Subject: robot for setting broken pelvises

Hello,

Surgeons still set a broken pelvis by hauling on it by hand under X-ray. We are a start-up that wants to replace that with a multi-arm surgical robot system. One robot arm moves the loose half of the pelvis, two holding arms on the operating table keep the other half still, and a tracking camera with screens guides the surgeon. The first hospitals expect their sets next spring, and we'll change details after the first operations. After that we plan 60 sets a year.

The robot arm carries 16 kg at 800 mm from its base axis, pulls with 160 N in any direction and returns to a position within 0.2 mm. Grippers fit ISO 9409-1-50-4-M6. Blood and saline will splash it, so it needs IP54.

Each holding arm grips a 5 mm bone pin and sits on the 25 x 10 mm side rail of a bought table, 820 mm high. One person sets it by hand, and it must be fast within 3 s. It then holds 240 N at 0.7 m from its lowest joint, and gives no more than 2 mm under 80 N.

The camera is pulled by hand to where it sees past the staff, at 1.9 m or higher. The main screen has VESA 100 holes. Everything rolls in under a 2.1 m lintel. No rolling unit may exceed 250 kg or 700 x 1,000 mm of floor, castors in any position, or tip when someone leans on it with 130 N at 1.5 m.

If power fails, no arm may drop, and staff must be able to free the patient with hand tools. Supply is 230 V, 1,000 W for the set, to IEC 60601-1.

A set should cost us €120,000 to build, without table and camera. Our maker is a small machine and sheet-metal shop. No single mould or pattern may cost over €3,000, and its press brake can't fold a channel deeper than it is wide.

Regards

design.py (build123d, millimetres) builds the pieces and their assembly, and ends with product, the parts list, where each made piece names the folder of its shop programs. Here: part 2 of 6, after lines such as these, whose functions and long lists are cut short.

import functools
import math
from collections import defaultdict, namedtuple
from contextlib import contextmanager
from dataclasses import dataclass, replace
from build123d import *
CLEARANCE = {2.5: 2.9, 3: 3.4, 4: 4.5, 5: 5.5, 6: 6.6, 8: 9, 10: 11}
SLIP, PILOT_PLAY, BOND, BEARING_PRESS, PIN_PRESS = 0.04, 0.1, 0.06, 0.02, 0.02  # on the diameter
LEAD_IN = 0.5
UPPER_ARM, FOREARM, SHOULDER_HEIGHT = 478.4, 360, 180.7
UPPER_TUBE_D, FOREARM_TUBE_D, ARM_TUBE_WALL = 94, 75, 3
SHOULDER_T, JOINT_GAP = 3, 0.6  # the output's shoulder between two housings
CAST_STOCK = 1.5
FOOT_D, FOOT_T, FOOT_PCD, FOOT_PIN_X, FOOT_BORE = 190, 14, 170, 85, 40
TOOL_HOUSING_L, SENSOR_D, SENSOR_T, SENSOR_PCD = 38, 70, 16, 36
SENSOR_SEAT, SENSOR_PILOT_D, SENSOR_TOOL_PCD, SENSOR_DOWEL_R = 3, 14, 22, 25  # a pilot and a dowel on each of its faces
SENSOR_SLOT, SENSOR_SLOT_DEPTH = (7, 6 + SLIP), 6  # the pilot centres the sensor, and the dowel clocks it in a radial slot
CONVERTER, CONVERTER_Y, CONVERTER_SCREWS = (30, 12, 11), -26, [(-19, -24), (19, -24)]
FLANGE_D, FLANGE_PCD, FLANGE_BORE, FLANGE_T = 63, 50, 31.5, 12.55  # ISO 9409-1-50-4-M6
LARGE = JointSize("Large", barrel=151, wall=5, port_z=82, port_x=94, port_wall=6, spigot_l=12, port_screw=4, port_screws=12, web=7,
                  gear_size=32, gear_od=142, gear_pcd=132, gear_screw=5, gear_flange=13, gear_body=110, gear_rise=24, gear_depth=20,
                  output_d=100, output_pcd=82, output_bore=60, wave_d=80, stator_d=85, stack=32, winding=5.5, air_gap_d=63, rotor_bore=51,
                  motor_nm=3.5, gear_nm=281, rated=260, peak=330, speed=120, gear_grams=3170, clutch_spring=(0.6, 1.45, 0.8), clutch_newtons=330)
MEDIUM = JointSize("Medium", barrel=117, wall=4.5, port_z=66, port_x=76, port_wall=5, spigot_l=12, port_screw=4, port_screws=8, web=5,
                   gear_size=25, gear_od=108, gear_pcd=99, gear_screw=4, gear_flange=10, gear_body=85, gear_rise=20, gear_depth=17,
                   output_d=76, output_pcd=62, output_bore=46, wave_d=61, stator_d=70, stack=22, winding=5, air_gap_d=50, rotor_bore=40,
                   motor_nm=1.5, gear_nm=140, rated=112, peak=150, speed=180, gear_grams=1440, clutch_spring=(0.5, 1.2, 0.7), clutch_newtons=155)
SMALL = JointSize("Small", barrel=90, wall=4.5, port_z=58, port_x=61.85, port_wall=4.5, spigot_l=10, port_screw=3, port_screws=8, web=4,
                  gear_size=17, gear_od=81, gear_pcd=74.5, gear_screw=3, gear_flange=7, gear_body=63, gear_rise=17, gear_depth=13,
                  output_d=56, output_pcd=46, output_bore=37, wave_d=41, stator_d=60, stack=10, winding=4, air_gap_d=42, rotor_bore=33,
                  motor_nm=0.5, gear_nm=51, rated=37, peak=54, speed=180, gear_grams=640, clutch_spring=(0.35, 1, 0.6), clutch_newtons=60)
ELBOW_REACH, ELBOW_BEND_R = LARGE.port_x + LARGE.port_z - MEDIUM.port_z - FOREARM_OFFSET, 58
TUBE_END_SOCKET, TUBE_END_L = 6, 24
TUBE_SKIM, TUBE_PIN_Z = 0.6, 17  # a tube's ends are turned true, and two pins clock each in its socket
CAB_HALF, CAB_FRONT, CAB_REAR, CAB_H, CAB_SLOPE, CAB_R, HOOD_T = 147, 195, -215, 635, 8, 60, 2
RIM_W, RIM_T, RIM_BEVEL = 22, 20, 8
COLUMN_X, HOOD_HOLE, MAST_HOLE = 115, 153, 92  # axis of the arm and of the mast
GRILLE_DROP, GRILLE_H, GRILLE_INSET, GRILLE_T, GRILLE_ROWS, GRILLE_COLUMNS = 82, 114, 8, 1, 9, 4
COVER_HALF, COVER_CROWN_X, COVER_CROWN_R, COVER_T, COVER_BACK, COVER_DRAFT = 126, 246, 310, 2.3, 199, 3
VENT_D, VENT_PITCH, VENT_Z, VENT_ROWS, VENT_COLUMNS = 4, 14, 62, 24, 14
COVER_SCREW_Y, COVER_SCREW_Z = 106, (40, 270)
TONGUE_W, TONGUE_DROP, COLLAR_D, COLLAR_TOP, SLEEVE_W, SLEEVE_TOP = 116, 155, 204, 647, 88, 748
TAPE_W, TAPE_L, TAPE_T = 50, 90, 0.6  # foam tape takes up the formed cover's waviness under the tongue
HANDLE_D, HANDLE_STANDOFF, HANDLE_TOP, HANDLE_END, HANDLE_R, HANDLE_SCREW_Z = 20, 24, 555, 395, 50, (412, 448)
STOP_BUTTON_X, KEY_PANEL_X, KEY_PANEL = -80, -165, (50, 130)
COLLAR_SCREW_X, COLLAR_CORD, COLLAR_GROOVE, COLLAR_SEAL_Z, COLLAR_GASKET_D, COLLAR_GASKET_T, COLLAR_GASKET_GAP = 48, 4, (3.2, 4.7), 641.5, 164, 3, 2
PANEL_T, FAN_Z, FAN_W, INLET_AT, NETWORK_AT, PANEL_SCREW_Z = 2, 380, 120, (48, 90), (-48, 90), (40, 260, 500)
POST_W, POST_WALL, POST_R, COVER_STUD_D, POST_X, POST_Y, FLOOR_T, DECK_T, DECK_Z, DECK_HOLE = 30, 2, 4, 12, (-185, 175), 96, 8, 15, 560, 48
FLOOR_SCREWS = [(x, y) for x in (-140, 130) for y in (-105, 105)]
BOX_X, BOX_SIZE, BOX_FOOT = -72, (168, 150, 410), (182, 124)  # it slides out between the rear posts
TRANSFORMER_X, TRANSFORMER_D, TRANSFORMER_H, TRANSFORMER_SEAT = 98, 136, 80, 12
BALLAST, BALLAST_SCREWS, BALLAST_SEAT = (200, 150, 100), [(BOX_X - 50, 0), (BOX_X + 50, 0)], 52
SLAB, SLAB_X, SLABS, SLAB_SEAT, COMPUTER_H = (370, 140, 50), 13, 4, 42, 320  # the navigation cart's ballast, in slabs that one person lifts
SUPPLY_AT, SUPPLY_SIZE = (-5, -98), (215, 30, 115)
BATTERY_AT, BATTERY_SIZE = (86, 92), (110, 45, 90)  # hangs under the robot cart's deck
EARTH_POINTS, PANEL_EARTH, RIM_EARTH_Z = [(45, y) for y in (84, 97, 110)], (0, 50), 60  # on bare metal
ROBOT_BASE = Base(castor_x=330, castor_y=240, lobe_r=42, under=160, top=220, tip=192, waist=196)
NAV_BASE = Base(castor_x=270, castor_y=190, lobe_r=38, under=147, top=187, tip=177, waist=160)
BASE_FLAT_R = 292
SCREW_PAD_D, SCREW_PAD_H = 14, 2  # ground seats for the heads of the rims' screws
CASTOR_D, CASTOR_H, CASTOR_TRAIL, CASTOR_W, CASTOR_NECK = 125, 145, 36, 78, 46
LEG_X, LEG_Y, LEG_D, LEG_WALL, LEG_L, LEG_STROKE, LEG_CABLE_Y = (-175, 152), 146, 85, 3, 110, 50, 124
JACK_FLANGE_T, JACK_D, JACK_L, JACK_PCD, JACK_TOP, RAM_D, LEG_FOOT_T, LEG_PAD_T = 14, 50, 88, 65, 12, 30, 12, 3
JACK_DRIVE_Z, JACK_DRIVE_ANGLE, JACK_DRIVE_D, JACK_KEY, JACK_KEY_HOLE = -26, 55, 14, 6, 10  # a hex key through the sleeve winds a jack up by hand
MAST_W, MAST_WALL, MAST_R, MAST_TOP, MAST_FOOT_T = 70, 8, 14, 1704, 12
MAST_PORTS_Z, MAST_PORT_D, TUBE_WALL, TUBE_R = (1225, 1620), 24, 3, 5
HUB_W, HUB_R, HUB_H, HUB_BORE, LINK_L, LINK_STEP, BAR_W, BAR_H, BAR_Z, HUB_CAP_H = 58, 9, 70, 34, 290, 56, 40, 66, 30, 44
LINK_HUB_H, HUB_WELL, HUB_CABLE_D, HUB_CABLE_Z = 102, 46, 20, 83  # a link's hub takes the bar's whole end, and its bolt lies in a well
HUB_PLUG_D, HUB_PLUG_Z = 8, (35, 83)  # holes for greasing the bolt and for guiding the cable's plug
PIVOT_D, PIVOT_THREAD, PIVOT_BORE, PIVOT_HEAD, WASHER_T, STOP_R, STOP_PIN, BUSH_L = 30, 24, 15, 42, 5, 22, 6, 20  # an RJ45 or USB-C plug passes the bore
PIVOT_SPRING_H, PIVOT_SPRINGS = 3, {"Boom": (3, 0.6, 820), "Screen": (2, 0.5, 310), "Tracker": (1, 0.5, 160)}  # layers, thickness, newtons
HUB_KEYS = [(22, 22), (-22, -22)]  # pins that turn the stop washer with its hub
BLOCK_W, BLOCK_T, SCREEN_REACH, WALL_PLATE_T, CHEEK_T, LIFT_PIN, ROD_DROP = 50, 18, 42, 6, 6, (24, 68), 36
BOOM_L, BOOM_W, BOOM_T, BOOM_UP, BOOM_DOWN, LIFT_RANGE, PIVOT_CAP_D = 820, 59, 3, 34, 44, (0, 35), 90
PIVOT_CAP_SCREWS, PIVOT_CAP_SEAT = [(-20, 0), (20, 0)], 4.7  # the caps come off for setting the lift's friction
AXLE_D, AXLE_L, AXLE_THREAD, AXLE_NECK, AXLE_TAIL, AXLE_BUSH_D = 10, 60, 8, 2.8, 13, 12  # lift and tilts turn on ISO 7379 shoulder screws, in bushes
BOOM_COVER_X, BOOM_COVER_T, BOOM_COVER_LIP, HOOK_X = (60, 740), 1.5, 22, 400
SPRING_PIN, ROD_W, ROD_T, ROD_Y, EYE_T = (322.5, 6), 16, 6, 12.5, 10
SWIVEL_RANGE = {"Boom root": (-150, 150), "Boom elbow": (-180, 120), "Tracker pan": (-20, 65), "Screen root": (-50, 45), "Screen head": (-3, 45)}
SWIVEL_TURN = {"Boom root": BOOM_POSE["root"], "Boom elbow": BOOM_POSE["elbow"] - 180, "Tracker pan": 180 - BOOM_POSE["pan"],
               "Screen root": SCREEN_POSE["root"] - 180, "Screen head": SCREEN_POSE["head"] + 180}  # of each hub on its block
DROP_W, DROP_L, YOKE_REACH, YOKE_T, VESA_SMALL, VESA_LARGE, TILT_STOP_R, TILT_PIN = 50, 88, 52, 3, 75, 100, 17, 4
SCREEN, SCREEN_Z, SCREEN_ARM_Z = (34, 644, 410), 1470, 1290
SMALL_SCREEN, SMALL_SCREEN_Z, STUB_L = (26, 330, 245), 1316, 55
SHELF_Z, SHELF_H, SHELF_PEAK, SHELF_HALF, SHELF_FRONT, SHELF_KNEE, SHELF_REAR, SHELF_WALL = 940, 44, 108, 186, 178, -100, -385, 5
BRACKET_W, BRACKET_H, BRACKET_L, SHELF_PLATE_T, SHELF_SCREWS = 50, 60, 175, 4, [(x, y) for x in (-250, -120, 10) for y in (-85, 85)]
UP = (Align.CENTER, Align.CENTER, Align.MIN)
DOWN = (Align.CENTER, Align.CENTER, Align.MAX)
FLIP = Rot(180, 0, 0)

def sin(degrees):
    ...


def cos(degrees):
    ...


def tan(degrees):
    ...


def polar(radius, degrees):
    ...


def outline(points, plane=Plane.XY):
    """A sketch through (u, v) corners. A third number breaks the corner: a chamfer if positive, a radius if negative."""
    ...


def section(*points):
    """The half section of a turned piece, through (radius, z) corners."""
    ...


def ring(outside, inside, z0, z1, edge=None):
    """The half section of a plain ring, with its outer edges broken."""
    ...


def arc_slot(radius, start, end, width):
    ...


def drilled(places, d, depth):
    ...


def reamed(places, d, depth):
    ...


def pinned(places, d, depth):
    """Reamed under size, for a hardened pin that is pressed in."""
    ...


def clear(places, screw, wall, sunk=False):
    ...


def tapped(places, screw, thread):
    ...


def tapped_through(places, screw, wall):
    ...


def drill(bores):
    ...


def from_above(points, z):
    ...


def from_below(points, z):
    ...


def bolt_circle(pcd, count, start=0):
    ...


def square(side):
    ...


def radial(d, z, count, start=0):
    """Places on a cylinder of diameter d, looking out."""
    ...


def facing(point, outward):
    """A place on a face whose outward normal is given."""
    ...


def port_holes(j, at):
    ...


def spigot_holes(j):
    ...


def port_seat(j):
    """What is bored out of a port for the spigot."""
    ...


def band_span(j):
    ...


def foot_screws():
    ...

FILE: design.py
def tube_end_holes(j, tube):
    lip, root = (tube - TUBE_SKIM) / 2 + 2.5, j.port_d / 2
    flare = lip + (root - lip) * (TUBE_END_L - TUBE_PIN_Z - 1) / (TUBE_END_L - SHOULDER_T - 5)
    return spigot_holes(j) + pinned(radial(2 * flare, TUBE_PIN_Z, 2), 4, round(flare - lip + 4, 1))


def make_tube_end(j, tube):
    """The flared end of a link's tube, with the spigot for a port."""
    spigot, socket = (j.spigot_d - PILOT_PLAY) / 2, (tube - TUBE_SKIM + BOND) / 2
    bore = min(socket - ARM_TUBE_WALL - 1, spigot - 7)
    flare = [(spigot - 7, -1.5), (bore, TUBE_END_SOCKET - 3)] if spigot - 7 > bore + 1 else []
    with BuildPart() as end:
        revolve(section((spigot - 7, -j.spigot_l, LEAD_IN), (spigot, -j.spigot_l, 1), (spigot, 0), (j.port_d / 2 - 0.3, 0), (j.port_d / 2 - 0.3, SHOULDER_T + 2),
                        (socket + 2.5, TUBE_END_L - 3), (socket + 2, TUBE_END_L), (socket, TUBE_END_L, LEAD_IN), (socket, TUBE_END_SOCKET),
                        (bore if flare else spigot - 7, TUBE_END_SOCKET), *flare[::-1]), Axis.Z)
        drill(tube_end_holes(j, tube))
    return end.part


UPPER_TUBE_L = UPPER_ARM - LARGE.port_x - MEDIUM.port_x - 2 * TUBE_END_SOCKET
FOREARM_TUBE_L = FOREARM - ELBOW_REACH - SMALL.port_x - 2 * TUBE_END_SOCKET


def arm_tube_holes(d, length):
    inset = TUBE_PIN_Z - TUBE_END_SOCKET
    return pinned([p for z in (inset, length - inset) for p in radial(d - TUBE_SKIM, z, 2)], 4, ARM_TUBE_WALL + 1)


def make_arm_tube(d, length):
    bore, seat, seat_l = d / 2 - ARM_TUBE_WALL, (d - TUBE_SKIM) / 2, TUBE_END_L - TUBE_END_SOCKET + 0.5
    with BuildPart() as tube:
        revolve(section((bore, 0), (seat, 0, LEAD_IN), (seat, seat_l), (d / 2, seat_l), (d / 2, length - seat_l), (seat, length - seat_l), (seat, length, LEAD_IN), (bore, length)), Axis.Z)
        drill(arm_tube_holes(d, length))
    return tube.part


def elbow_ports():
    """The elbow's two faces, +z pointing out: to the joint's output and to the forearm."""
    return Location(), Pos(-ELBOW_REACH, 0, -ELBOW_REACH) * Rot(0, -90, 0)


def elbow_body(d, beyond=0):
    straight = ELBOW_REACH - ELBOW_BEND_R
    with BuildPart() as body:
        with BuildSketch(Plane.XY.offset(-straight)):
            Circle(d / 2)
        revolve(axis=Axis((-ELBOW_BEND_R, 0, -straight), (0, 1, 0)), revolution_arc=90)
        for port in elbow_ports():
            with Locations(port * Pos(0, 0, -straight)):
                Cylinder(d / 2, straight + beyond, align=UP)
    return body.part


def elbow_holes():
    return [hole for port in elbow_ports() for hole in port_holes(MEDIUM, port)]


def make_elbow():
    skin, room = elbow_body(MEDIUM.port_d), elbow_body(MEDIUM.spigot_d - 2 * CAST_STOCK, 1)
    with BuildPart() as elbow:
        add(skin)
        add(room, mode=Mode.SUBTRACT)
        for port in elbow_ports():
            revolve(port * port_seat(MEDIUM), Axis(port), mode=Mode.SUBTRACT)
        drill(elbow_holes())
    return elbow.part


TOOL_FLOOR = 24  # under the output's face
SENSOR_Z = -TOOL_FLOOR - 6
TOOL_SOCKET = radial(SMALL.barrel, -17.5, 1, 90)[0]


def tool_housing_holes():
    return (port_holes(SMALL, Location()) + clear(from_above(bolt_circle(SENSOR_PCD, 6), -TOOL_FLOOR), 4, 6)
            + drilled([TOOL_SOCKET], 8, 11) + tapped_through(from_above(CONVERTER_SCREWS, -TOOL_FLOOR), 3, 6))


def make_tool_housing():
    seat, low, pilot = SMALL.spigot_d / 2, band_span(SMALL)[0] - 0.3, (SENSOR_D + SLIP) / 2
    with BuildPart() as housing:
        revolve(section((seat, 0, LEAD_IN), (SMALL.port_d / 2, 0), (SMALL.port_d / 2, low), (SMALL.barrel / 2, low, 1.8), (SMALL.barrel / 2, -TOOL_HOUSING_L - 4, -4),
                        (pilot + 1, -TOOL_HOUSING_L - 4), (pilot + 1, SENSOR_Z - SENSOR_SEAT - 1), (pilot, SENSOR_Z - SENSOR_SEAT), (pilot, SENSOR_Z),
                        (6, SENSOR_Z), (6, -TOOL_FLOOR), (seat - 2, -TOOL_FLOOR), (seat - 2, -SMALL.spigot_l - 1), (seat, -SMALL.spigot_l - 1)), Axis.Z)
        drill(tool_housing_holes())
        with BuildSketch(Plane.XY.offset(SENSOR_Z)):
            with Locations((-SENSOR_DOWEL_R, 0)):
                SlotOverall(*SENSOR_SLOT)
        extrude(amount=SENSOR_SLOT_DEPTH, mode=Mode.SUBTRACT)
    return housing.part


def make_converter():
    with BuildPart() as converter:
        with Locations((0, CONVERTER_Y)):
            Box(*CONVERTER, align=UP)
        with BuildSketch():
            SlotCenterPoint((0, CONVERTER_SCREWS[0][1]), CONVERTER_SCREWS[1], 7)
            with Locations(CONVERTER_SCREWS):
                Circle(CLEARANCE[3] / 2, mode=Mode.SUBTRACT)
        extrude(amount=1)
    return converter.part


def sensor_holes():
    return (tapped(from_above(bolt_circle(SENSOR_PCD, 6), 0), 4, 7) + tapped(from_below(bolt_circle(SENSOR_TOOL_PCD, 6, 30), -SENSOR_T), 4, 9)
            + reamed(from_above([(-SENSOR_DOWEL_R, 0)], 0) + from_below([(SENSOR_DOWEL_R, 0)], -SENSOR_T), 6, 5))


def make_force_sensor():
    with BuildPart() as sensor:
        revolve(section((0, 0), (SENSOR_D / 2, 0, LEAD_IN), (SENSOR_D / 2, -SENSOR_T, LEAD_IN), (SENSOR_PILOT_D / 2, -SENSOR_T, LEAD_IN),
                        (SENSOR_PILOT_D / 2, SENSOR_SEAT + 0.5 - SENSOR_T), (0, SENSOR_SEAT + 0.5 - SENSOR_T)), Axis.Z)
        drill(sensor_holes())
    return sensor.part


def tool_flange_holes():
    return (tapped(from_above(bolt_circle(FLANGE_PCD, 4, 45), 0), 6, 8.5) + reamed(from_above([(0, FLANGE_PCD / 2)], 0), 6, 7)
            + clear(from_above(bolt_circle(SENSOR_TOOL_PCD, 6, 30), -8), 4, FLANGE_T - 8))


def make_tool_flange():
    pilot, tip = (SENSOR_PILOT_D - SLIP) / 2, -FLANGE_T - SENSOR_SEAT
    with BuildPart() as flange:
        revolve(section((0, tip), (pilot, tip, LEAD_IN), (pilot, -FLANGE_T), (FLANGE_D / 2, -FLANGE_T, LEAD_IN),
                        (FLANGE_D / 2, 0, LEAD_IN), (FLANGE_BORE / 2, 0, LEAD_IN), (FLANGE_BORE / 2, -8), (0, -8)), Axis.Z)
        drill(tool_flange_holes())
        with BuildSketch(Plane.XY.offset(-FLANGE_T)):
            with Locations((SENSOR_DOWEL_R, 0)):
                SlotOverall(*SENSOR_SLOT)
        extrude(amount=SENSOR_SLOT_DEPTH, mode=Mode.SUBTRACT)
    return flange.part


def adapter_holes():
    return (clear(from_above(bolt_circle(FLANGE_PCD, 4, 45), 9), 6, 9) + drilled(from_below([(0, FLANGE_PCD / 2)], 0), 6.1, 5)
            + drilled(radial(38, 24, 1), 6, 39))


def make_adapter():
    """The sterile gripper plugs into its nose, and is locked by a cross pin."""
    pilot = (FLANGE_BORE - 2 * SLIP) / 2
    with BuildPart() as adapter:
        revolve(section((0, -3), (pilot, -3, LEAD_IN), (pilot, 0), (FLANGE_D / 2, 0), (FLANGE_D / 2, 9, 1), (19, 9), (19, 34, 2), (10, 34, LEAD_IN), (10, 14), (0, 14)), Axis.Z)
        drill(adapter_holes())
    return adapter.part


# ======== Carts

def roof_z(x):
    return CAB_H - (CAB_FRONT - x) * tan(CAB_SLOPE)


def roof_at(x):
    """A place on the hood's top."""
    return Pos(x, 0, roof_z(x)) * Rot(0, -CAB_SLOPE, 0)


def arch(half, top, radius, plane, bottom=0):
    return outline([(-half, bottom), (half, bottom), (half, top, -radius), (-half, top, -radius)], plane)


def base_plan(b):
    """Four lobes on a waisted middle, with a bowed front."""
    x, y, r = b.castor_x, b.castor_y, b.lobe_r
    out = math.degrees(math.atan2(y - 110, x - 170))
    lobe = lambda way, angle: (way * (x + polar(r, out + angle)[0]), y + polar(r, out + angle)[1])
    neck_front, neck_rear, side = (238, 118), (-252, 96), x - 150
    with BuildSketch() as plan:
        with BuildLine():
            RadiusArc((COVER_CROWN_X + 14, 0), neck_front, -330)
            Line(neck_front, lobe(1, -90))
            ThreePointArc(lobe(1, -90), lobe(1, 0), lobe(1, 75))
            ThreePointArc(lobe(1, 75), (0, b.waist), lobe(-1, 75)) if b is ROBOT_BASE else Polyline(lobe(1, 75), (side + 40, b.waist), (-side - 40, b.waist), lobe(-1, 75))
            ThreePointArc(lobe(-1, 75), lobe(-1, 0), lobe(-1, -90))
            Polyline(lobe(-1, -90), neck_rear, (neck_rear[0], 0))
            mirror(about=Plane.XZ)
        make_face()
        corners = [neck_front, neck_rear] + ([] if b is ROBOT_BASE else [(side + 40, b.waist), (-side - 40, b.waist)])
        fillet([plan.vertices().sort_by_distance((u, way * v, 0))[0] for u, v in corners for way in (-1, 1)], 30)
    return plan.sketch


def castor_points(b):
    return [(x * b.castor_x, y * b.castor_y) for x in (1, -1) for y in (-1, 1)]


def leg_points():
    return [(x, y * LEG_Y) for x in LEG_X for y in (-1, 1)]


def jack_screws(x, y):
    return [(x + u, y + v) for u, v in bolt_circle(JACK_PCD, 3, 90 if y > 0 else 270)]


def rim_feet():
    return [(x, y * (CAB_HALF - RIM_T / 2)) for x in (CAB_FRONT + RIM_W / 2, CAB_REAR - RIM_W / 2) for y in (-1, 1)]


def base_casting(b, stock=0):
    """The base before it is drilled; stock lies on its top and on the pads under it."""
    plan, reach = base_plan(b), math.hypot(b.castor_x, b.castor_y) + b.lobe_r + 2
    with BuildPart() as casting:
        extrude(Plane.XY.offset(b.under) * plan, b.top + stock - b.under, dir=(0, 0, 1), taper=3)
        crown = (BASE_FLAT_R - stock * (reach - BASE_FLAT_R) / (b.top - b.tip), b.top + stock)
        revolve(section(crown, (reach, b.tip), (reach, b.top + 5), (crown[0], b.top + 5)), Axis.Z, mode=Mode.SUBTRACT)
        pads = [(p, CASTOR_NECK, CASTOR_H) for p in castor_points(b)] + [(p, LEG_D - 2, b.under - 2) for p in leg_points() if b is ROBOT_BASE]
        pads += [(p, SCREW_PAD_D, b.under - SCREW_PAD_H) for p in rim_feet()]
        for point, d, z in pads:
            with Locations((*point, z - stock)):
                Cone(d / 2 - stock * tan(5), d / 2 + (b.under - z) * tan(5), b.under - z + stock, align=UP)
    return casting.part


def base_holes(b):
    holes = tapped(from_below(castor_points(b), CASTOR_H), 12, 23) + tapped(from_above(FLOOR_SCREWS, b.top), 8, 17) + clear(from_above(rim_feet(), b.top), 6, b.top - b.under + SCREW_PAD_H + 2)
    holes += drilled(from_above([(TRANSFORMER_X, 0)] + BALLAST_SCREWS, b.top), 10, 2)  # room for the tips of screws
    if b is ROBOT_BASE:
        holes += tapped(from_below([p for leg in leg_points() for p in jack_screws(*leg)], b.under - 2), 6, 14)
        holes += drilled(from_above([(x, math.copysign(LEG_CABLE_Y, y)) for x, y in leg_points()], b.top), 8, b.top - b.under + 3)
    return holes


def make_base(b):
    casting = base_casting(b)
    with BuildPart() as base:
        add(casting)
        drill(base_holes(b))
    return base.part


def make_castor_stem():
    with BuildPart() as stem:
        revolve(section((0, 20), (6, 20), (6, 0), (CASTOR_NECK / 2, 0), (CASTOR_NECK / 2, -8), (8, -8), (8, -40), (0, -40)), Axis.Z)
    return stem.part


CASTOR_AXLE = Pos(CASTOR_TRAIL, 0, CASTOR_D / 2 - CASTOR_H) * Rot(90, 0, 0)


def make_castor_hood():
    with BuildPart() as hood:
        with Locations(CASTOR_AXLE):
            Cylinder(CASTOR_D / 2 - 5, 30)
            with Locations((CASTOR_D / 2 - 2, 2)):  # brake pedal
                Box(22, 6, 28)
            with Locations((-CASTOR_D / 2 - 2.5, 0)):  # a bumper across both tyres
                Box(3, 6, CASTOR_W)
                Box(10, 6, 28, align=(Align.MIN, Align.CENTER, Align.CENTER))
        with Locations((0, 0, -8.3)):
            Cylinder(CASTOR_NECK / 2, 12, align=DOWN)
            Cylinder(15, 70, align=DOWN)
            Cylinder(8.1, 32, align=DOWN, mode=Mode.SUBTRACT)
        with Locations(CASTOR_AXLE):
            Hole(6.1)
    return hood.part


def make_castor_wheels():
    r, half = CASTOR_D / 2 - 8, CASTOR_W / 2
    side = [(6, 15.5), (r, 15.5), (r, half), (r - 8, half + 2), (20, half + 3), (19, half + 2), (0, half + 2.5)]
    with BuildPart() as wheels:
        revolve(section(*side, *[(u, -v) for u, v in side[::-1]]), Axis.Z)
    return wheels.part


def make_castor_tyres():
    with BuildPart() as tyres:
        for z0, z1 in ((15.5, CASTOR_W / 2), (-CASTOR_W / 2, -15.5)):
            revolve(ring(CASTOR_D, CASTOR_D - 16, z0, z1, -4), Axis.Z)
    return tyres.part


def sleeve_screws(d):
    return radial(d, -JACK_FLANGE_T / 2, 3, 30)


def jack_holes():
    return clear(from_below(bolt_circle(JACK_PCD, 3, 90), -JACK_FLANGE_T), 6, JACK_FLANGE_T) + tapped(sleeve_screws(LEG_D - 2 * LEG_WALL), 3, 8)


def jack_drive(d):
    return radial(d, JACK_DRIVE_Z, 1, JACK_DRIVE_ANGLE)


def make_jack_case():
    with BuildPart() as case:
        flange, bore, end = LEG_D / 2 - LEG_WALL - 0.4, RAM_D / 2 + 0.05, -JACK_TOP - 10 - LEG_STROKE
        revolve(section((0, 0), (flange, 0), (flange, -JACK_FLANGE_T, LEAD_IN), (JACK_D / 2, -JACK_FLANGE_T), (JACK_D / 2, -JACK_L, 1),
                        (bore, -JACK_L), (bore, end), (bore + 3, end), (bore + 3, -JACK_TOP), (0, -JACK_TOP)), Axis.Z)
        with Locations(jack_drive(2 * flange - 4)):
            Cylinder(JACK_DRIVE_D / 2, flange - JACK_D / 2, align=DOWN)
        with BuildSketch(*jack_drive(2 * flange - 4)):
            RegularPolygon(JACK_KEY / 2, 6, major_radius=False)
        extrude(amount=-8, mode=Mode.SUBTRACT)
        drill(jack_holes())
    return case.part


JACK_END = LEG_L - LEG_FOOT_T


def jack_ram_holes():
    return tapped([Pos(0, 0, -JACK_END) * FLIP], 8, 16)


def make_jack_ram():
    with BuildPart() as ram:
        with Locations((0, 0, -JACK_TOP)):
            Cylinder(RAM_D / 2, JACK_END - JACK_TOP, align=DOWN)
            Cylinder(RAM_D / 2 + 3, 10, align=DOWN)
        drill(jack_ram_holes())
    return ram.part


def leg_sleeve_holes():
    return clear(sleeve_screws(LEG_D), 3, LEG_WALL, sunk=True) + drilled(jack_drive(LEG_D), JACK_KEY_HOLE, LEG_WALL + 1)


def make_leg_sleeve():
    with BuildPart() as sleeve:
        revolve(ring(LEG_D, LEG_D - 2 * LEG_WALL, -LEG_L, 0), Axis.Z)
        drill(leg_sleeve_holes())
    return sleeve.part


def make_leg_foot():
    r = LEG_D / 2 - LEG_WALL - 1
    with BuildPart() as foot:
        revolve(section((4.5, 9), (8, 9), (8, 0), (r, 0, 1), (r, LEG_FOOT_T + 4, 2), (RAM_D / 2 + 0.1, LEG_FOOT_T + 4, LEAD_IN), (RAM_D / 2 + 0.1, LEG_FOOT_T), (4.5, LEG_FOOT_T)), Axis.Z)
    return foot.part


def make_leg_pad():
    with BuildPart() as pad:
        revolve(ring(LEG_D - 2 * LEG_WALL - 6, 20, 0, LEG_PAD_T), Axis.Z)
    return pad.part


def post_points():
    return [(x, y * POST_Y) for x in POST_X for y in (-1, 1)]


def box_screws():
    return [(BOX_X + x * BOX_FOOT[0] / 2, y * BOX_FOOT[1] / 2) for x in (-1, 1) for y in (-1, 1)]


def supply_screws():
    return [(SUPPLY_AT[0] + x * (SUPPLY_SIZE[0] / 2 + 7), SUPPLY_AT[1]) for x in (-1, 1)]


def floor_plate_holes():
    return (tapped_through(from_above(box_screws() + supply_screws() + EARTH_POINTS, FLOOR_T), 5, FLOOR_T)
            + tapped_through(from_above([(TRANSFORMER_X, 0), *BALLAST_SCREWS], FLOOR_T), 8, FLOOR_T))


def make_floor_plate():
    with BuildPart() as plate:
        with BuildSketch():
            with Locations((sum(POST_X) / 2, 0)):
                RectangleRounded(POST_X[1] - POST_X[0] + POST_W + 16, 234, 10)
            with Locations(FLOOR_SCREWS):
                Circle(CLEARANCE[8] / 2, mode=Mode.SUBTRACT)
        extrude(amount=FLOOR_T)
        drill(floor_plate_holes())
    return plate.part


def ballast_holes():
    return clear(from_above(BALLAST_SCREWS, BALLAST_SEAT), 8, BALLAST_SEAT) + tapped(from_above(box_screws(), BALLAST[2]), 5, 9)


def make_ballast():
    with BuildPart() as block:
        with Locations((BOX_X, 0)):
            Box(*BALLAST, align=UP)
        with Locations(from_above(BALLAST_SCREWS, BALLAST_SEAT)):
            Cylinder(8, BALLAST[2], align=UP, mode=Mode.SUBTRACT)
        drill(ballast_holes())
    return block.part


def slab_holes():
    top = SLAB[2]
    return clear(from_above(BALLAST_SCREWS, SLAB_SEAT), 8, SLAB_SEAT) + tapped(from_above(box_screws(), top), 5, 9) + tapped([Pos(TRANSFORMER_X, 0, top)], 8, 12)


def make_ballast_slab():
    with BuildPart() as slab:
        with Locations((SLAB_X, 0)):
            Box(*SLAB, align=UP)
        with Locations(from_above(BALLAST_SCREWS, SLAB_SEAT)):
            Cylinder(8, SLAB[2], align=UP, mode=Mode.SUBTRACT)
        drill(slab_holes())
    return slab.part


POST_LENGTH = DECK_Z - DECK_T - FLOOR_T


def make_box_tube(width, height, wall, radius, length):
    with BuildPart() as tube:
        with BuildSketch():
            RectangleRounded(width, height, radius)
            RectangleRounded(width - 2 * wall, height - 2 * wall, radius - wall, mode=Mode.SUBTRACT)
        extrude(amount=length)
    return tube.part


def make_frame_post():
    return make_box_tube(POST_W, POST_W, POST_WALL, POST_R, POST_LENGTH)


def battery_screws():
    return [(BATTERY_AT[0] + x * (BATTERY_SIZE[0] / 2 + 7), BATTERY_AT[1]) for x in (-1, 1)]


def deck_holes():
    return (tapped_through(from_above([(COLUMN_X + x, y) for x, y in foot_screws()], DECK_T), 8, DECK_T) + tapped_through(from_above(battery_screws(), DECK_T), 5, DECK_T)
            + reamed(from_above([(COLUMN_X + x, 0) for x in (-FOOT_PIN_X, FOOT_PIN_X)], DECK_T), 8, DECK_T + 1))


def make_deck_plate():
    with BuildPart() as plate:
        with BuildSketch():
            with Locations((4, 0)):
                RectangleRounded(424, 230, 16)
            with Locations((-90, 0)):
                RectangleRounded(170, 144, 20, mode=Mode.SUBTRACT)
            with Locations((COLUMN_X, 0)):
                Circle(DECK_HOLE / 2, mode=Mode.SUBTRACT)
        extrude(amount=DECK_T)
        drill(deck_holes())
    return plate.part


COVER_SCREW_ANGLE = math.degrees(math.asin(COVER_SCREW_Y / COVER_CROWN_R))


def on_crown(angle, z, inset=0):
    return Pos(COVER_CROWN_X - COVER_CROWN_R, 0, z) * Rot(0, 0, angle) * Pos(COVER_CROWN_R - inset, 0, 0) * Rot(0, 90, 0)


def cover_screws(inset=0):
    return [on_crown(way * COVER_SCREW_ANGLE, z, inset) for way in (-1, 1) for z in COVER_SCREW_Z]


COVER_STUD_L = (cover_screws(COVER_T + 0.1)[0].position.X - POST_X[1] - POST_W / 2) / cos(COVER_SCREW_ANGLE)


def cover_stud_holes():
    return tapped([Location()], 4, 12)


def make_cover_stud():
    with BuildPart() as stud:
        Cylinder(COVER_STUD_D / 2, COVER_STUD_L + 6, align=DOWN)
        split(bisect_by=Plane(origin=(0, 0, -COVER_STUD_L), z_dir=(0, -sin(COVER_SCREW_ANGLE), cos(COVER_SCREW_ANGLE))), keep=Keep.TOP)
        drill(cover_stud_holes())
    return stud.part


def cover_form(inset, bottom=0, back=COVER_BACK):
    """The front cover as a solid, inset by so much from its outside."""
    spread = (COVER_BACK - back) * tan(COVER_DRAFT)
    half, top = COVER_HALF - inset + spread, CAB_H - CAB_HALF + COVER_HALF - inset + spread
    plan = arch(half, top, CAB_R - CAB_HALF + COVER_HALF - inset + spread, Plane.YZ.offset(back), bottom - 40)
    with BuildPart() as form:
        extrude(plan, COVER_CROWN_X + 5 - back, dir=(1, 0, 0), taper=COVER_DRAFT)
        with Locations((COVER_CROWN_X - COVER_CROWN_R, 0, bottom - 50)):
            Cylinder(COVER_CROWN_R - inset, 2 * CAB_H, align=UP, rotation=(0, 0, 180), mode=Mode.INTERSECT)
        crown = form.faces().sort_by(SortBy.AREA)[-2:].sort_by(Axis.X)[-1]
        fillet([e for e in crown.edges() if e.center().Z > bottom - 20], 12 - inset)
        split(bisect_by=Plane.XY.offset(bottom), keep=Keep.TOP)
    return form.part


def front_cover_holes():
    step = math.degrees(VENT_PITCH / COVER_CROWN_R)
    vents = [on_crown((column - (count - 1) / 2) * step, VENT_Z + row * VENT_PITCH)
             for row in range(VENT_ROWS) for count in [VENT_COLUMNS - row % 2] for column in range(count)]
    return drilled(vents, VENT_D, COVER_T + 1) + clear(cover_screws(), 4, COVER_T + 0.5)


def make_front_cover():
    outside, inside = cover_form(0, 0.5), cover_form(COVER_T, -1, COVER_BACK - 1)
    with BuildPart() as cover:
        add(outside)
        add(inside, mode=Mode.SUBTRACT)
        drill(front_cover_holes())
    return cover.part


def hood_form(inset):
    """The cabinet's top and sides as a solid, along the slope."""
    end = Plane(roof_at(CAB_REAR - 100))
    plan = arch(CAB_HALF - inset, -inset, CAB_R - inset, Plane(origin=end.origin, x_dir=(0, 1, 0), z_dir=end.x_dir), -CAB_H - 60)
    with BuildPart() as form:
        extrude(plan, -150, dir=tuple(end.x_dir))
        extrude(plan, 650, dir=tuple(end.x_dir))
    return form.part


GRILLE_L = CAB_FRONT - CAB_REAR - 2 * GRILLE_INSET


def grille_corners(margin=0):
    """The grille's corners about its middle, along the slope and square to it."""
    along, high = GRILLE_L / 2 / cos(CAB_SLOPE) - margin, GRILLE_H / 2 - margin
    return [(u * along + v * high * tan(CAB_SLOPE), v * high, -3) for u, v in ((-1, -1), (1, -1), (1, 1), (-1, 1))]


GRILLE_X = (CAB_FRONT + CAB_REAR) / 2
GRILLE_AT = Pos(GRILLE_X, 0, roof_z(GRILLE_X) - (GRILLE_DROP + GRILLE_H / 2) / cos(CAB_SLOPE)) * Rot(0, -CAB_SLOPE, 0) * Rot(90, 0, 0)


def collar_screws(mast, rise=0):
    return [roof_at(COLUMN_X + end * COLLAR_SCREW_X) * Pos(0, way * (52 if mast else 74), rise) for end in ((-1,) if mast else (-1, 1)) for way in (-1, 1)]


def hood_holes(mast):
    """For the column and the collar's screws; on the robot cart also for the stop button and the key panel's lead."""
    controls = [] if mast else [(roof_at(STOP_BUTTON_X), 22.3), (roof_at(KEY_PANEL_X), 16)]
    return [(roof_at(COLUMN_X), MAST_HOLE if mast else HOOD_HOLE), *((at, 2.7) for at in collar_screws(mast)), *controls]


def make_hood(mast):
    outside, inside, window = hood_form(0), hood_form(HOOD_T), GRILLE_AT * outline(grille_corners(10))
    with BuildPart() as hood:
        add(outside)
        add(inside, mode=Mode.SUBTRACT)
        with Locations((GRILLE_X, 0, 0.5)):
            Box(CAB_FRONT - CAB_REAR, 400, 2 * CAB_H, align=UP, mode=Mode.INTERSECT)
        extrude(window, CAB_HALF + 1, both=True, mode=Mode.SUBTRACT)
        for at, d in hood_holes(mast):
            with Locations(at):
                Cylinder(d / 2, 6, mode=Mode.SUBTRACT)
    return hood.part


def make_side_grille():
    plan, length = outline(grille_corners()), (GRILLE_L - 30) / GRILLE_COLUMNS
    rise = (GRILLE_H - 34) / (GRILLE_ROWS - 1)
    with BuildPart() as grille:
        with BuildSketch():
            add(plan)
            for row in range(GRILLE_ROWS):
                v = (row - (GRILLE_ROWS - 1) / 2) * rise
                with Locations((v * tan(CAB_SLOPE), v)), GridLocations(length, 0, GRILLE_COLUMNS, 1):
                    SlotOverall(length - 5, 3, mode=Mode.SUBTRACT)
        extrude(amount=GRILLE_T)
    return grille.part


RIM_Y = CAB_HALF - RIM_T / 2
REAR_RIM_H = round(roof_z(CAB_REAR), 1)


def rim_height(front):
    return CAB_H if front else REAR_RIM_H


def rim_bevel(front):
    return RIM_BEVEL if front else 3


RIM_EARTH = Location(Plane(origin=(0, RIM_T - CAB_HALF, RIM_EARTH_Z), x_dir=(0, 0, -1), z_dir=(0, 1, 0)))


def rim_holes(front):
    feet = tapped(from_below([(0, -RIM_Y), (0, RIM_Y)], 0), 6, 14)
    behind = lambda heights: [facing((RIM_W / 2, y, z), (1, 0, 0)) for y in (-RIM_Y + 2, RIM_Y - 2) for z in heights]
    return feet if front else feet + tapped(behind(PANEL_SCREW_Z), 4, 10) + tapped(behind(HANDLE_SCREW_Z), 5, 14) + tapped([RIM_EARTH], 5, 9)


def make_rim(front):
    top, inner = rim_height(front) - RIM_T / 2, CAB_HALF - RIM_T
    profile = outline([(-RIM_W / 2, inner), (-RIM_W / 2, CAB_HALF), (RIM_W / 2, CAB_HALF, rim_bevel(front)), (RIM_W / 2, inner)])
    with BuildPart() as rim:
        with BuildLine(Plane.YZ):
            FilletPolyline((RIM_Y, 0), (RIM_Y, top), (-RIM_Y, top), (-RIM_Y, 0), radius=CAB_R - RIM_T / 2)
        sweep(profile)
        drill(rim_holes(front))
    return rim.part


def fan_screws():
    return [(x, FAN_Z + y) for x, y in square(105)]


def panel_screws(heights):
    return [(y, z) for y in (-RIM_Y + 2, RIM_Y - 2) for z in heights]


def inlet_screws():
    return [(INLET_AT[0] + x, INLET_AT[1]) for x in (-20, 20)]


def make_rear_panel():
    plan = arch(CAB_HALF - 4, REAR_RIM_H - 4, CAB_R - 4, Plane.XY, 1)
    with BuildPart() as panel:
        with BuildSketch():
            add(plan)
            for points, screw in ((panel_screws(PANEL_SCREW_Z), 4), (panel_screws(HANDLE_SCREW_Z) + [PANEL_EARTH], 5), (fan_screws(), 4), (inlet_screws(), 3)):
                with Locations(points):
                    Circle(CLEARANCE[screw] / 2, mode=Mode.SUBTRACT)
            for z in range(-48, 49, 8):
                with Locations((0, FAN_Z + z)):
                    SlotOverall(round(2 * math.sqrt(56 ** 2 - z ** 2)), 4.5, mode=Mode.SUBTRACT)
            with Locations(INLET_AT):  # IEC 60320 C14 with switch and fuse
                RectangleRounded(27.5, 47.5, 1.5, mode=Mode.SUBTRACT)
            with Locations(NETWORK_AT):
                Circle(8.1, mode=Mode.SUBTRACT)
        extrude(amount=PANEL_T)
    return panel.part


HANDLE_Y = RIM_Y - 2


def handle_holes():
    return clear([facing((HANDLE_D / 2, y, z), (1, 0, 0)) for y, z in panel_screws(HANDLE_SCREW_Z)], 5, HANDLE_D, sunk=True)

def make_handle():
    with BuildPart() as handle:
        with BuildLine(Plane.YZ):
            FilletPolyline((HANDLE_Y, HANDLE_END), (HANDLE_Y, HANDLE_TOP), (-HANDLE_Y, HANDLE_TOP), (-HANDLE_Y, HANDLE_END), radius=HANDLE_R)
        with BuildSketch(Plane.XY.offset(HANDLE_END)), Locations((0, HANDLE_Y)):
            Circle(HANDLE_D / 2)
        sweep()
        chamfer(handle.edges().filter_by(GeomType.CIRCLE).group_by(Axis.Z)[0], 1.5)
        drill(handle_holes())
    return handle.part


def make_handle_block():
    pitch = HANDLE_SCREW_Z[1] - HANDLE_SCREW_Z[0]
    with BuildPart() as block:
        with BuildSketch():
            RectangleRounded(16, pitch + 26, 4)
            with GridLocations(0, pitch, 1, 2):
                Circle(2.9, mode=Mode.SUBTRACT)
        extrude(amount=HANDLE_STANDOFF + 2.5)
        with Locations((0, 0, HANDLE_STANDOFF + HANDLE_D / 2)):
            Cylinder(HANDLE_D / 2, 100, rotation=(90, 0, 0), mode=Mode.SUBTRACT)
    return block.part


def cabinet_top():
    """Hood and front rim as one solid, which collar and tongue lie on."""
    hood = hood_form(0)
    with BuildPart() as cabinet:
        add(hood)
        split(bisect_by=Plane.YZ.offset(CAB_FRONT - 0.5), keep=Keep.BOTTOM)
        with Locations((CAB_FRONT - 0.5, 0, 0)):
            Box(RIM_W + 1, 300, CAB_H + 0.3, align=(Align.MIN, Align.CENTER, Align.MIN))
    return cabinet.part


def make_tongue():
    """Runs from the collar down the front. It is bonded to the front cover, and comes off with it."""
    front, low, top, cabinet = COVER_CROWN_X + 5, CAB_H - TONGUE_DROP, COLLAR_TOP - 5, cabinet_top()
    side_view = outline([(COLUMN_X, low), (front, low), (front, top, -26), (COLUMN_X, top)], Plane.XZ)
    front_view = outline([(-TONGUE_W / 2 + 6, low, -50), (TONGUE_W / 2 - 6, low, -50), (TONGUE_W / 2 + 4, top), (-TONGUE_W / 2 - 4, top)], Plane.YZ)
    with BuildPart() as tongue:
        extrude(side_view, TONGUE_W, both=True)
        extrude(front_view, front + 1, dir=(1, 0, 0), mode=Mode.INTERSECT)
        with Locations((COVER_CROWN_X - COVER_CROWN_R, 0, low - 1)):
            Cylinder(COVER_CROWN_R + 4.5, 2 * TONGUE_DROP, align=UP, rotation=(0, 0, 180), mode=Mode.INTERSECT)
            Cylinder(COVER_CROWN_R + TAPE_T, TONGUE_DROP - 17, align=UP, rotation=(0, 0, 180), mode=Mode.SUBTRACT)
        add(cabinet, mode=Mode.SUBTRACT)
        with Locations((COLUMN_X, 0, CAB_H - 30)):
            Cylinder(COLLAR_D / 2, 60, align=UP, rotation=(0, 0, 180), mode=Mode.SUBTRACT)
    return tongue.part


def make_tongue_tape():
    with BuildPart() as tape:
        with BuildSketch(Plane.XY.offset(CAB_H - TONGUE_DROP + 15)):
            with Locations((COVER_CROWN_X - COVER_CROWN_R, 0)):
                Circle(COVER_CROWN_R + TAPE_T)
                Circle(COVER_CROWN_R, mode=Mode.SUBTRACT)
            with Locations((COVER_CROWN_X, 0)):
                Rectangle(TAPE_W, TAPE_W, mode=Mode.INTERSECT)
        extrude(amount=TAPE_L)
    return tape.part


def collar_plan(mast, inset):
    with BuildSketch(Plane.XY.offset(CAB_H - 35)) as plan, Locations((COLUMN_X, 0)):
        Circle(COLLAR_D / 2 - inset)
        if mast:
            with Locations((60, 0)):
                RectangleRounded(TONGUE_W + 128 - 2 * inset, TONGUE_W + 8 - 2 * inset, 20 - inset, mode=Mode.INTERSECT)
    return plan.sketch


def collar_gasket_plan(margin=0):
    """A disc with an ear for each of the collar's screws."""
    ears = [roof_at(COLUMN_X).inverse() * at for at in collar_screws(False)]
    with BuildSketch() as plan:
        Circle(COLLAR_GASKET_D / 2 + margin)
        with Locations([(at.position.X, at.position.Y) for at in ears]):
            Circle(8 + margin)
            if not margin:
                Circle(1.75, mode=Mode.SUBTRACT)
    return plan.sketch


def make_collar_gasket():
    plan = collar_gasket_plan()
    with BuildPart() as gasket:
        extrude(plan, COLLAR_GASKET_T)
        Hole(HOOD_HOLE / 2)
    return gasket.part


def make_o_ring(bore, cord):
    with BuildPart() as o_ring:
        Torus((bore + cord) / 2, cord / 2)
    return o_ring.part


def make_collar(mast):
    """The saddle round the arm's foot, or round the mast with a sleeve up to the shelf."""
    top, cabinet = COLLAR_TOP - 5 * mast, cabinet_top()
    outside, inside, gasket_room = collar_plan(mast, 0), collar_plan(mast, 3), roof_at(COLUMN_X) * collar_gasket_plan(2)
    with BuildPart() as collar:
        extrude(outside, top - CAB_H + 35)
        if not mast:
            fillet(collar.edges().sort_by(Axis.Z)[-1], 5)
        extrude(inside, top - CAB_H + 32, mode=Mode.SUBTRACT)
        for at in collar_screws(mast):
            with Locations((at.position.X, at.position.Y, top - 2)):
                Cylinder(8, 30, align=DOWN)
        if mast:
            with BuildSketch(Plane.XY.offset(top)), Locations((COLUMN_X, 0)):
                RectangleRounded(SLEEVE_W, SLEEVE_W, 24)
            extrude(amount=SLEEVE_TOP - top)
            with BuildSketch(Plane.XY.offset(top - 4)), Locations((COLUMN_X, 0)):
                RectangleRounded(SLEEVE_W - 6, SLEEVE_W - 6, 21)
            extrude(amount=SLEEVE_TOP - top - 2, mode=Mode.SUBTRACT)
            with Locations((COLUMN_X - MAST_W / 2 - 10, 0, SHELF_Z - NAV_BASE.top - BRACKET_H - 12)):  # the shelf's bracket passes through the sleeve's back
                Box(40, BLOCK_W + 10, 100, align=UP, mode=Mode.SUBTRACT)
        else:
            with Locations((COLUMN_X, 0, top - 2)):
                Cylinder(COLLAR_GASKET_D / 2, 40, align=DOWN)
            with Locations((COLUMN_X, 0, COLLAR_SEAL_Z)):
                Cylinder(LARGE.port_d / 2 + COLLAR_GROOVE[0], COLLAR_GROOVE[1], mode=Mode.SUBTRACT)
            extrude(gasket_room, COLLAR_GASKET_GAP, both=True, mode=Mode.SUBTRACT)
        add(cabinet, mode=Mode.SUBTRACT)
        with BuildSketch(Plane.XY.offset(CAB_H - 35)), Locations((COLUMN_X, 0)):
            RectangleRounded(MAST_W + 1, MAST_W + 1, MAST_R) if mast else Circle(LARGE.port_d / 2 + 0.5)
        extrude(amount=SLEEVE_TOP - CAB_H + 35, mode=Mode.SUBTRACT)
        with Locations(collar_screws(mast, 6)):
            Cylinder(3.7, 30, align=UP, mode=Mode.SUBTRACT)
            Cylinder(2, 16, mode=Mode.SUBTRACT)
    return collar.part


def make_stop_button_body():
    with BuildPart() as body:
        revolve(section((0, 11), (14.75, 11, 2), (14.75, 0), (11, 0), (11, -13), (0, -13)), Axis.Z)
    return body.part


def make_stop_button_head():
    with BuildPart() as head:
        revolve(section((0, 11), (9, 11), (9, 17), (20, 17), (20, 28, -7), (0, 29)), Axis.Z)
    return head.part


def make_stop_button_contacts():
    with BuildPart() as contacts:
        revolve(ring(29, 22, -8 - HOOD_T, -HOOD_T), Axis.Z)
        with Locations((0, 0, -13)):
            Box(30, 30, 30, align=DOWN)
        revolve(ring(29, 26, -13, -8 - HOOD_T), Axis.Z)
    return contacts.part


def make_key_panel():
    with BuildPart() as panel:
        with BuildSketch():
            RectangleRounded(*KEY_PANEL, 8)
        extrude(amount=2)
        with Locations((0, 0, 2)), GridLocations(0, 24, 1, 5):
            Cylinder(8, 0.8, align=UP)
    return panel.part


def make_electronics_box(height):
    with BuildPart() as box:
        Box(*BOX_SIZE[:2], height, align=UP)
        fillet(box.edges().filter_by(Axis.Z), 5)
        with GridLocations(0, BOX_FOOT[1], 1, 2):
            Box(BOX_FOOT[0] + 12, 16, 2, align=UP)
        with Locations([(x - BOX_X, y, 2) for x, y in box_screws()]):
            Hole(CLEARANCE[5] / 2)
        with Locations([(0, y * BOX_SIZE[1] / 2, 0.7 * height) for y in (-1, 1)]), Locations([(0, 0, z) for z in range(-40, 41, 16)]):
            Box(110, 4, 6, mode=Mode.SUBTRACT)
    return box.part


def make_transformer():
    with BuildPart() as core:
        revolve(section((4.5, 0), (TRANSFORMER_D / 2, 0, -12), (TRANSFORMER_D / 2, TRANSFORMER_H, -12), (22, TRANSFORMER_H, -6), (22, TRANSFORMER_SEAT), (4.5, TRANSFORMER_SEAT)), Axis.Z)
    return core.part


def make_battery():
    length, width, _ = BATTERY_SIZE
    with BuildPart() as battery:
        Box(*BATTERY_SIZE, align=UP)
        fillet(battery.edges().filter_by(Axis.Z), 3)
        Box(length + 28, width - 10, 2, align=UP)
        with Locations([(x - BATTERY_AT[0], 0, 2) for x, _ in battery_screws()]):
            Hole(CLEARANCE[5] / 2)
    return battery.part


def make_supply():
    with BuildPart() as supply:
        Box(*SUPPLY_SIZE, align=UP)
        Box(SUPPLY_SIZE[0] + 28, SUPPLY_SIZE[1] - 8, 2, align=UP)
        with Locations([(x - SUPPLY_AT[0], 0, 2) for x, _ in supply_screws()]):
            Hole(CLEARANCE[5] / 2)
    return supply.part


def make_earth_terminal():
    with BuildPart() as terminal:
        with BuildSketch():
            Circle(4.5)
            Rectangle(18, 4, align=(Align.MAX, Align.CENTER))
            Circle(2.65, mode=Mode.SUBTRACT)
        extrude(amount=1)
        with Locations((-14, 0, 2)):
            Cylinder(2, 8, rotation=(0, 90, 0))
    return terminal.part


def fan_holes():
    return tapped(from_above(square(105), 0), 4, 10)


def make_fan():
    with BuildPart() as fan:
        with BuildSketch():
            RectangleRounded(FAN_W, FAN_W, 6)
            Circle(57.5, mode=Mode.SUBTRACT)
        extrude(amount=-25)
        Cylinder(22, 25, align=DOWN)
        with Locations((0, 0, -23.5)), PolarLocations(40, 4):
            Box(40, 5, 3)
        with Locations((0, 0, -11)), PolarLocations(38, 7):
            Box(35, 26, 1.5, rotation=(35, 0, 0))
        drill(fan_holes())
    return fan.part


def inlet_holes():
    return tapped(from_above([(-20, 0), (20, 0)], 0), 3, 7)


def make_mains_inlet():
    with BuildPart() as inlet:
        Box(50, 51.5, 9, align=DOWN)
        Box(30, 48, 40, align=DOWN)
        with BuildSketch():
            RectangleRounded(27, 47, 2)
        extrude(amount=PANEL_T + 1)
        with Locations((0, -10, PANEL_T + 1)):
            Box(23, 17, 16, align=DOWN, mode=Mode.SUBTRACT)
        with Locations((0, 13, PANEL_T + 1)):
            Box(19, 12, 3, align=UP)
        drill(inlet_holes())
    return inlet.part


# ======== Mast, boom, screens and shelf

MAST_Z = NAV_BASE.top + DECK_Z + MAST_FOOT_T
MAST_FRONT = Location(Plane(origin=(MAST_W / 2, 0, -MAST_Z), x_dir=(0, 1, 0), z_dir=(1, 0, 0)))  # y is the height above the floor
MAST_BACK = Location(Plane(origin=(-MAST_W / 2, 0, -MAST_Z), x_dir=(0, -1, 0), z_dir=(-1, 0, 0)))
# Plates on the mast: height of the middle, length, screws from the middle, cable hole, thickness
WallPlate = namedtuple("WallPlate", "face z length screws cable t")
SCREEN_PLATE = WallPlate(MAST_FRONT, SCREEN_ARM_Z + 60, 204, (-92, 88), 0, 10)
STUB_PLATE = WallPlate(MAST_BACK, SMALL_SCREEN_Z, 104, (-42, 42), 24, WALL_PLATE_T)
SHELF_PLATE = WallPlate(MAST_BACK, SHELF_Z + 12, 160, (22, 66), 0, WALL_PLATE_T)


def wall_plate_screws(plate):
    return [(x, y) for x in (-12, 12) for y in plate.screws]


def mast_holes():
    holes = drilled([MAST_FRONT * Pos(0, z) for z in MAST_PORTS_Z] + [MAST_BACK * Pos(0, SMALL_SCREEN_Z)], MAST_PORT_D, MAST_WALL + 1)
    for plate in (SCREEN_PLATE, STUB_PLATE, SHELF_PLATE):
        holes += tapped_through([plate.face * Pos(x, plate.z + y) for x, y in wall_plate_screws(plate)], 6, MAST_WALL)
    return holes


def make_mast():
    tube = make_box_tube(MAST_W, MAST_W, MAST_WALL, MAST_R, MAST_TOP - MAST_Z)
    with BuildPart() as mast:
        add(tube)
        drill(mast_holes())
    return mast.part


def make_grommet(inside):
    r = 0.51 * MAST_PORT_D
    with BuildPart() as grommet:
        revolve(section((inside / 2, -MAST_WALL - 1), (r, -MAST_WALL - 1), (r, 0), (r + 2.5, 0), (r + 2.5, 2.5, -1.5), (inside / 2, 2.5)), Axis.Z)
    return grommet.part


def make_mast_foot():
    with BuildPart() as foot:
        with BuildSketch():
            RectangleRounded(152, 152, 20)
            Circle(DECK_HOLE / 2, mode=Mode.SUBTRACT)
            with Locations(foot_screws()):
                Circle(CLEARANCE[8] / 2, mode=Mode.SUBTRACT)
        extrude(amount=MAST_FOOT_T)
    return foot.part


def make_wall_plate(plate):
    with BuildPart() as part:
        with BuildSketch():
            RectangleRounded(BLOCK_W + 8, plate.length, 6)
            with Locations(wall_plate_screws(plate)):
                Circle(CLEARANCE[6] / 2, mode=Mode.SUBTRACT)
            if plate.cable:
                Circle(plate.cable / 2, mode=Mode.SUBTRACT)
        extrude(amount=plate.t)
    return part.part


def pivot_block_holes():
    """The face that a hub turns on is z = 0."""
    return tapped_through([Location()], PIVOT_THREAD, BLOCK_T) + pinned([Pos(-STOP_R, 0)], STOP_PIN, BLOCK_T + 1)


def make_pivot_block(back, front, width, radius=0):
    with BuildPart() as block:
        with BuildSketch(), Locations(((front - back) / 2, 0)):
            RectangleRounded(back + front, width, radius) if radius else Rectangle(back + front, width)
        extrude(amount=-BLOCK_T)
        drill(pivot_block_holes())
    return block.part


def make_mast_cap():
    return make_pivot_block(MAST_W / 2, MAST_W / 2, MAST_W, MAST_R)


def make_knuckle_block():
    return make_pivot_block(HUB_W / 2, HUB_W / 2, BLOCK_W)


def make_screen_block():
    return make_pivot_block(HUB_W / 2, SCREEN_REACH, BLOCK_W)


def hub_holes():
    return pinned(from_below(HUB_KEYS, 0), STOP_PIN, 8)


def hub_plugs():
    return [facing((-HUB_W / 2, 0, z), (-1, 0, 0)) for z in HUB_PLUG_Z]


def hub_side_holes():
    return drilled([facing((HUB_W / 2, 0, HUB_CABLE_Z), (1, 0, 0))], HUB_CABLE_D, 10) + drilled(hub_plugs(), HUB_PLUG_D, 14)


def make_hub(height):
    with BuildPart() as hub:
        with BuildSketch():
            RectangleRounded(HUB_W, HUB_W, HUB_R)
        extrude(amount=height)
        bore = HUB_BORE / 2
        revolve(section((0, 0), (bore + LEAD_IN, 0), (bore, LEAD_IN), (bore, HUB_H - LEAD_IN), (bore + LEAD_IN, HUB_H), (0, HUB_H)), Axis.Z, mode=Mode.SUBTRACT)
        drill(hub_holes())
        if height > HUB_H:
            with Locations((0, 0, HUB_H)):
                Cylinder(HUB_WELL / 2, height - HUB_H, align=UP, mode=Mode.SUBTRACT)
            drill(hub_side_holes())
    return hub.part


PIVOT_L = WASHER_T + HUB_H + PIVOT_SPRING_H


def pivot_bolt_holes():
    return drilled(from_above(bolt_circle(30, 2), PIVOT_L + 6), 4, 3)  # for a pin spanner


def make_pivot_bolt():
    shank, thread = (PIVOT_D - 2 * SLIP) / 2, PIVOT_THREAD / 2
    with BuildPart() as bolt:
        revolve(section((PIVOT_BORE / 2, -17), (thread, -17, 1.1), (thread, -3), (thread - 1.1, -3), (thread - 1.1, 0), (shank, 0, LEAD_IN), (shank, PIVOT_L),
                        (PIVOT_HEAD / 2, PIVOT_L), (PIVOT_HEAD / 2, PIVOT_L + 6, 1), (PIVOT_BORE / 2, PIVOT_L + 6)), Axis.Z)
        drill(pivot_bolt_holes())
    return bolt.part


def make_stop_washer(swivel):
    """Keyed to the hub; the block's pin runs in its slot."""
    end, start = ((180 - SWIVEL_TURN[swivel]) % 360 - turn for turn in SWIVEL_RANGE[swivel])
    with BuildPart() as washer:
        with BuildSketch():
            RectangleRounded(HUB_W, HUB_W, HUB_R)
            Circle(PIVOT_D / 2 + 0.15, mode=Mode.SUBTRACT)
            with Locations(HUB_KEYS):
                Circle(STOP_PIN / 2 + 0.1, mode=Mode.SUBTRACT)
            add(arc_slot(STOP_R, start + 0.3, end - 0.3, STOP_PIN + 0.25), mode=Mode.SUBTRACT)
        extrude(amount=WASHER_T)
    return washer.part


BAR_L, CAP_SCREW_X = LINK_L - HUB_W, 14


def link_bar_holes():
    return tapped_through([facing((0, BAR_H / 2, CAP_SCREW_X), (0, 1, 0)), facing((0, -BAR_H / 2, BAR_L - CAP_SCREW_X), (0, -1, 0))], 3, 3)


def make_link_bar():
    tube = make_box_tube(BAR_W, BAR_H, TUBE_WALL, TUBE_R, BAR_L)
    with BuildPart() as bar:
        add(tube)
        drill(link_bar_holes())
    return bar.part


def make_hub_cap():
    """Shuts the hub's well. Its nose bridges the weld, and is screwed to the bar."""
    bar_top, hub_top, nose = BAR_Z + BAR_H - HUB_H, LINK_HUB_H - HUB_H, HUB_W / 2 + 26
    with BuildPart() as cap:
        with BuildSketch(Plane.XY.offset(bar_top)):
            RectangleRounded(HUB_W, HUB_W, HUB_R)
            with Locations((nose / 2, 0)):
                RectangleRounded(nose, BAR_W - 2, 5)
        extrude(amount=HUB_CAP_H - bar_top)
        fillet(cap.faces().sort_by(Axis.Z)[-1].edges(), 3)
        Box(HUB_W + 10, HUB_W + 10, hub_top, align=UP, mode=Mode.SUBTRACT)
        with BuildSketch():
            RectangleRounded(HUB_W - 5, HUB_W - 5, HUB_R - 2.5)
        extrude(amount=HUB_CAP_H - 2.5, mode=Mode.SUBTRACT)
        with Locations((HUB_W / 2 + CAP_SCREW_X, 0, HUB_CAP_H)):
            CounterBoreHole(1.8, 3.2, HUB_CAP_H - bar_top - 4)
    return cap.part


def make_shoulder_screw():
    """Its head bears on z = 0."""
    shoulder, thread, neck, end = (AXLE_D - 0.03) / 2, AXLE_THREAD / 2, -AXLE_L - AXLE_NECK, -AXLE_L - AXLE_TAIL
    with BuildPart() as screw:
        revolve(section((0, end), (thread, end), (thread, neck), (3.1, neck), (3.1, -AXLE_L), (shoulder, -AXLE_L, 0.3), (shoulder, 0), (8, 0), (8, 7, 0.6), (0, 7)), Axis.Z)
        with BuildSketch(Plane.XY.offset(7)):
            RegularPolygon(2.5, 6, major_radius=False)
        extrude(amount=-4.2, mode=Mode.SUBTRACT)
    return screw.part


ROD_PIN = (LIFT_PIN[0], LIFT_PIN[1] - ROD_DROP)
CHEEK_Y = BLOCK_W / 2 - CHEEK_T
CHEEK_SLEEVE_L, TUBE_SLEEVE_L = 2 * CHEEK_Y - 0.1, DROP_W - 2 * TUBE_WALL - 0.1
KNUCKLE_BACK = [(-HUB_W / 2, BLOCK_T), (-HUB_W / 2, 52), (LIFT_PIN[0] - 18, LIFT_PIN[1] + 19)]


def cheek_holes():
    return reamed(from_above([LIFT_PIN], CHEEK_T), AXLE_BUSH_D, CHEEK_T + 1) + pinned(from_above([ROD_PIN], CHEEK_T), 8, CHEEK_T + 1)


def make_cheek():
    x, z = LIFT_PIN
    with BuildPart() as cheek:
        with BuildSketch():
            with BuildLine():
                Polyline((x + 26, z), (x + 14, BLOCK_T + 8), (HUB_W / 2, BLOCK_T), *KNUCKLE_BACK)
                ThreePointArc(KNUCKLE_BACK[-1], (x, z + 26), (x + 26, z))
            make_face()
        extrude(amount=CHEEK_T)
        drill(cheek_holes())
    return cheek.part


def make_knuckle_cover():
    (x0, z0), (x1, z1), (x2, z2) = KNUCKLE_BACK
    with BuildPart() as cover:
        extrude(outline([(x0, z0), (x1, z1), (x2 - 5, z2 - 5), (x2 - 3.3, z2 - 6.8), (x1 + 2.4, z1 - 1), (x0 + 2.4, z0)], Plane.XZ), CHEEK_Y - 0.1, both=True)
    return cover.part


def boom_side(top):
    """A side of the long link, up to the given height; the lift's axis is the origin."""
    nose = BOOM_UP - 2 * BOOM_T - 1
    with BuildSketch() as side:
        with BuildLine():
            Polyline((0, nose), (0, top), (BOOM_L, top), (BOOM_L, nose))
            RadiusArc((BOOM_L, nose), (BOOM_L + nose, 0), nose)
            Line((BOOM_L + nose, 0), (BOOM_L + nose, nose - BOOM_DOWN))
            RadiusArc((BOOM_L + nose, nose - BOOM_DOWN), (BOOM_L, -BOOM_DOWN), nose)
            Line((BOOM_L, -BOOM_DOWN), (0, -BOOM_DOWN))
            RadiusArc((0, -BOOM_DOWN), (-BOOM_DOWN, 0), BOOM_DOWN)
            Line((-BOOM_DOWN, 0), (-nose + 8, nose))
            Line((-nose + 8, nose), (0, nose))
        make_face()
        add(arc_slot(ROD_DROP, 270 - LIFT_RANGE[1] + 0.25, 270 - LIFT_RANGE[0] - 0.25, 8.3), mode=Mode.SUBTRACT)
    return side.sketch


def boom_cover_screws(y, sides=(-1, 1)):
    return [facing((x, side * y, 12 - BOOM_DOWN), (0, side, 0)) for side in sides for x in (BOOM_COVER_X[0] + 30, BOOM_COVER_X[1] - 30)]


def boom_holes(side):
    on_side = lambda x, z: [facing((x, side * BOOM_W / 2, z), (0, side, 0))]
    return (drilled(on_side(0, 0) + on_side(BOOM_L, 0), AXLE_D + 0.1, BOOM_T + 1) + pinned(on_side(*SPRING_PIN), 8, BOOM_T + 2)
            + tapped_through(boom_cover_screws(BOOM_W / 2, [side]) + [at for end in (0, BOOM_L) for x, z in PIVOT_CAP_SCREWS for at in on_side(end + x, z)], 3, BOOM_T))


def make_boom_half(side):
    """The boom's channel is too deep for the brake: two angles, welded along the top."""
    y, z, t = side * BOOM_W / 2, BOOM_UP, BOOM_T
    angle = outline([(0, z), (y, z, -2 * t), (y, -BOOM_DOWN), (y - side * t, -BOOM_DOWN), (y - side * t, z - t, -t), (0, z - t)], Plane.YZ.offset(-50))
    view = Plane.XZ * boom_side(z + 1)
    with BuildPart() as half:
        extrude(angle, BOOM_L + 100, dir=(1, 0, 0))
        extrude(view, BOOM_W, both=True, mode=Mode.INTERSECT)
        drill(boom_holes(side))
    return half.part


BOOM_COVER_Z = -BOOM_DOWN - 1.5
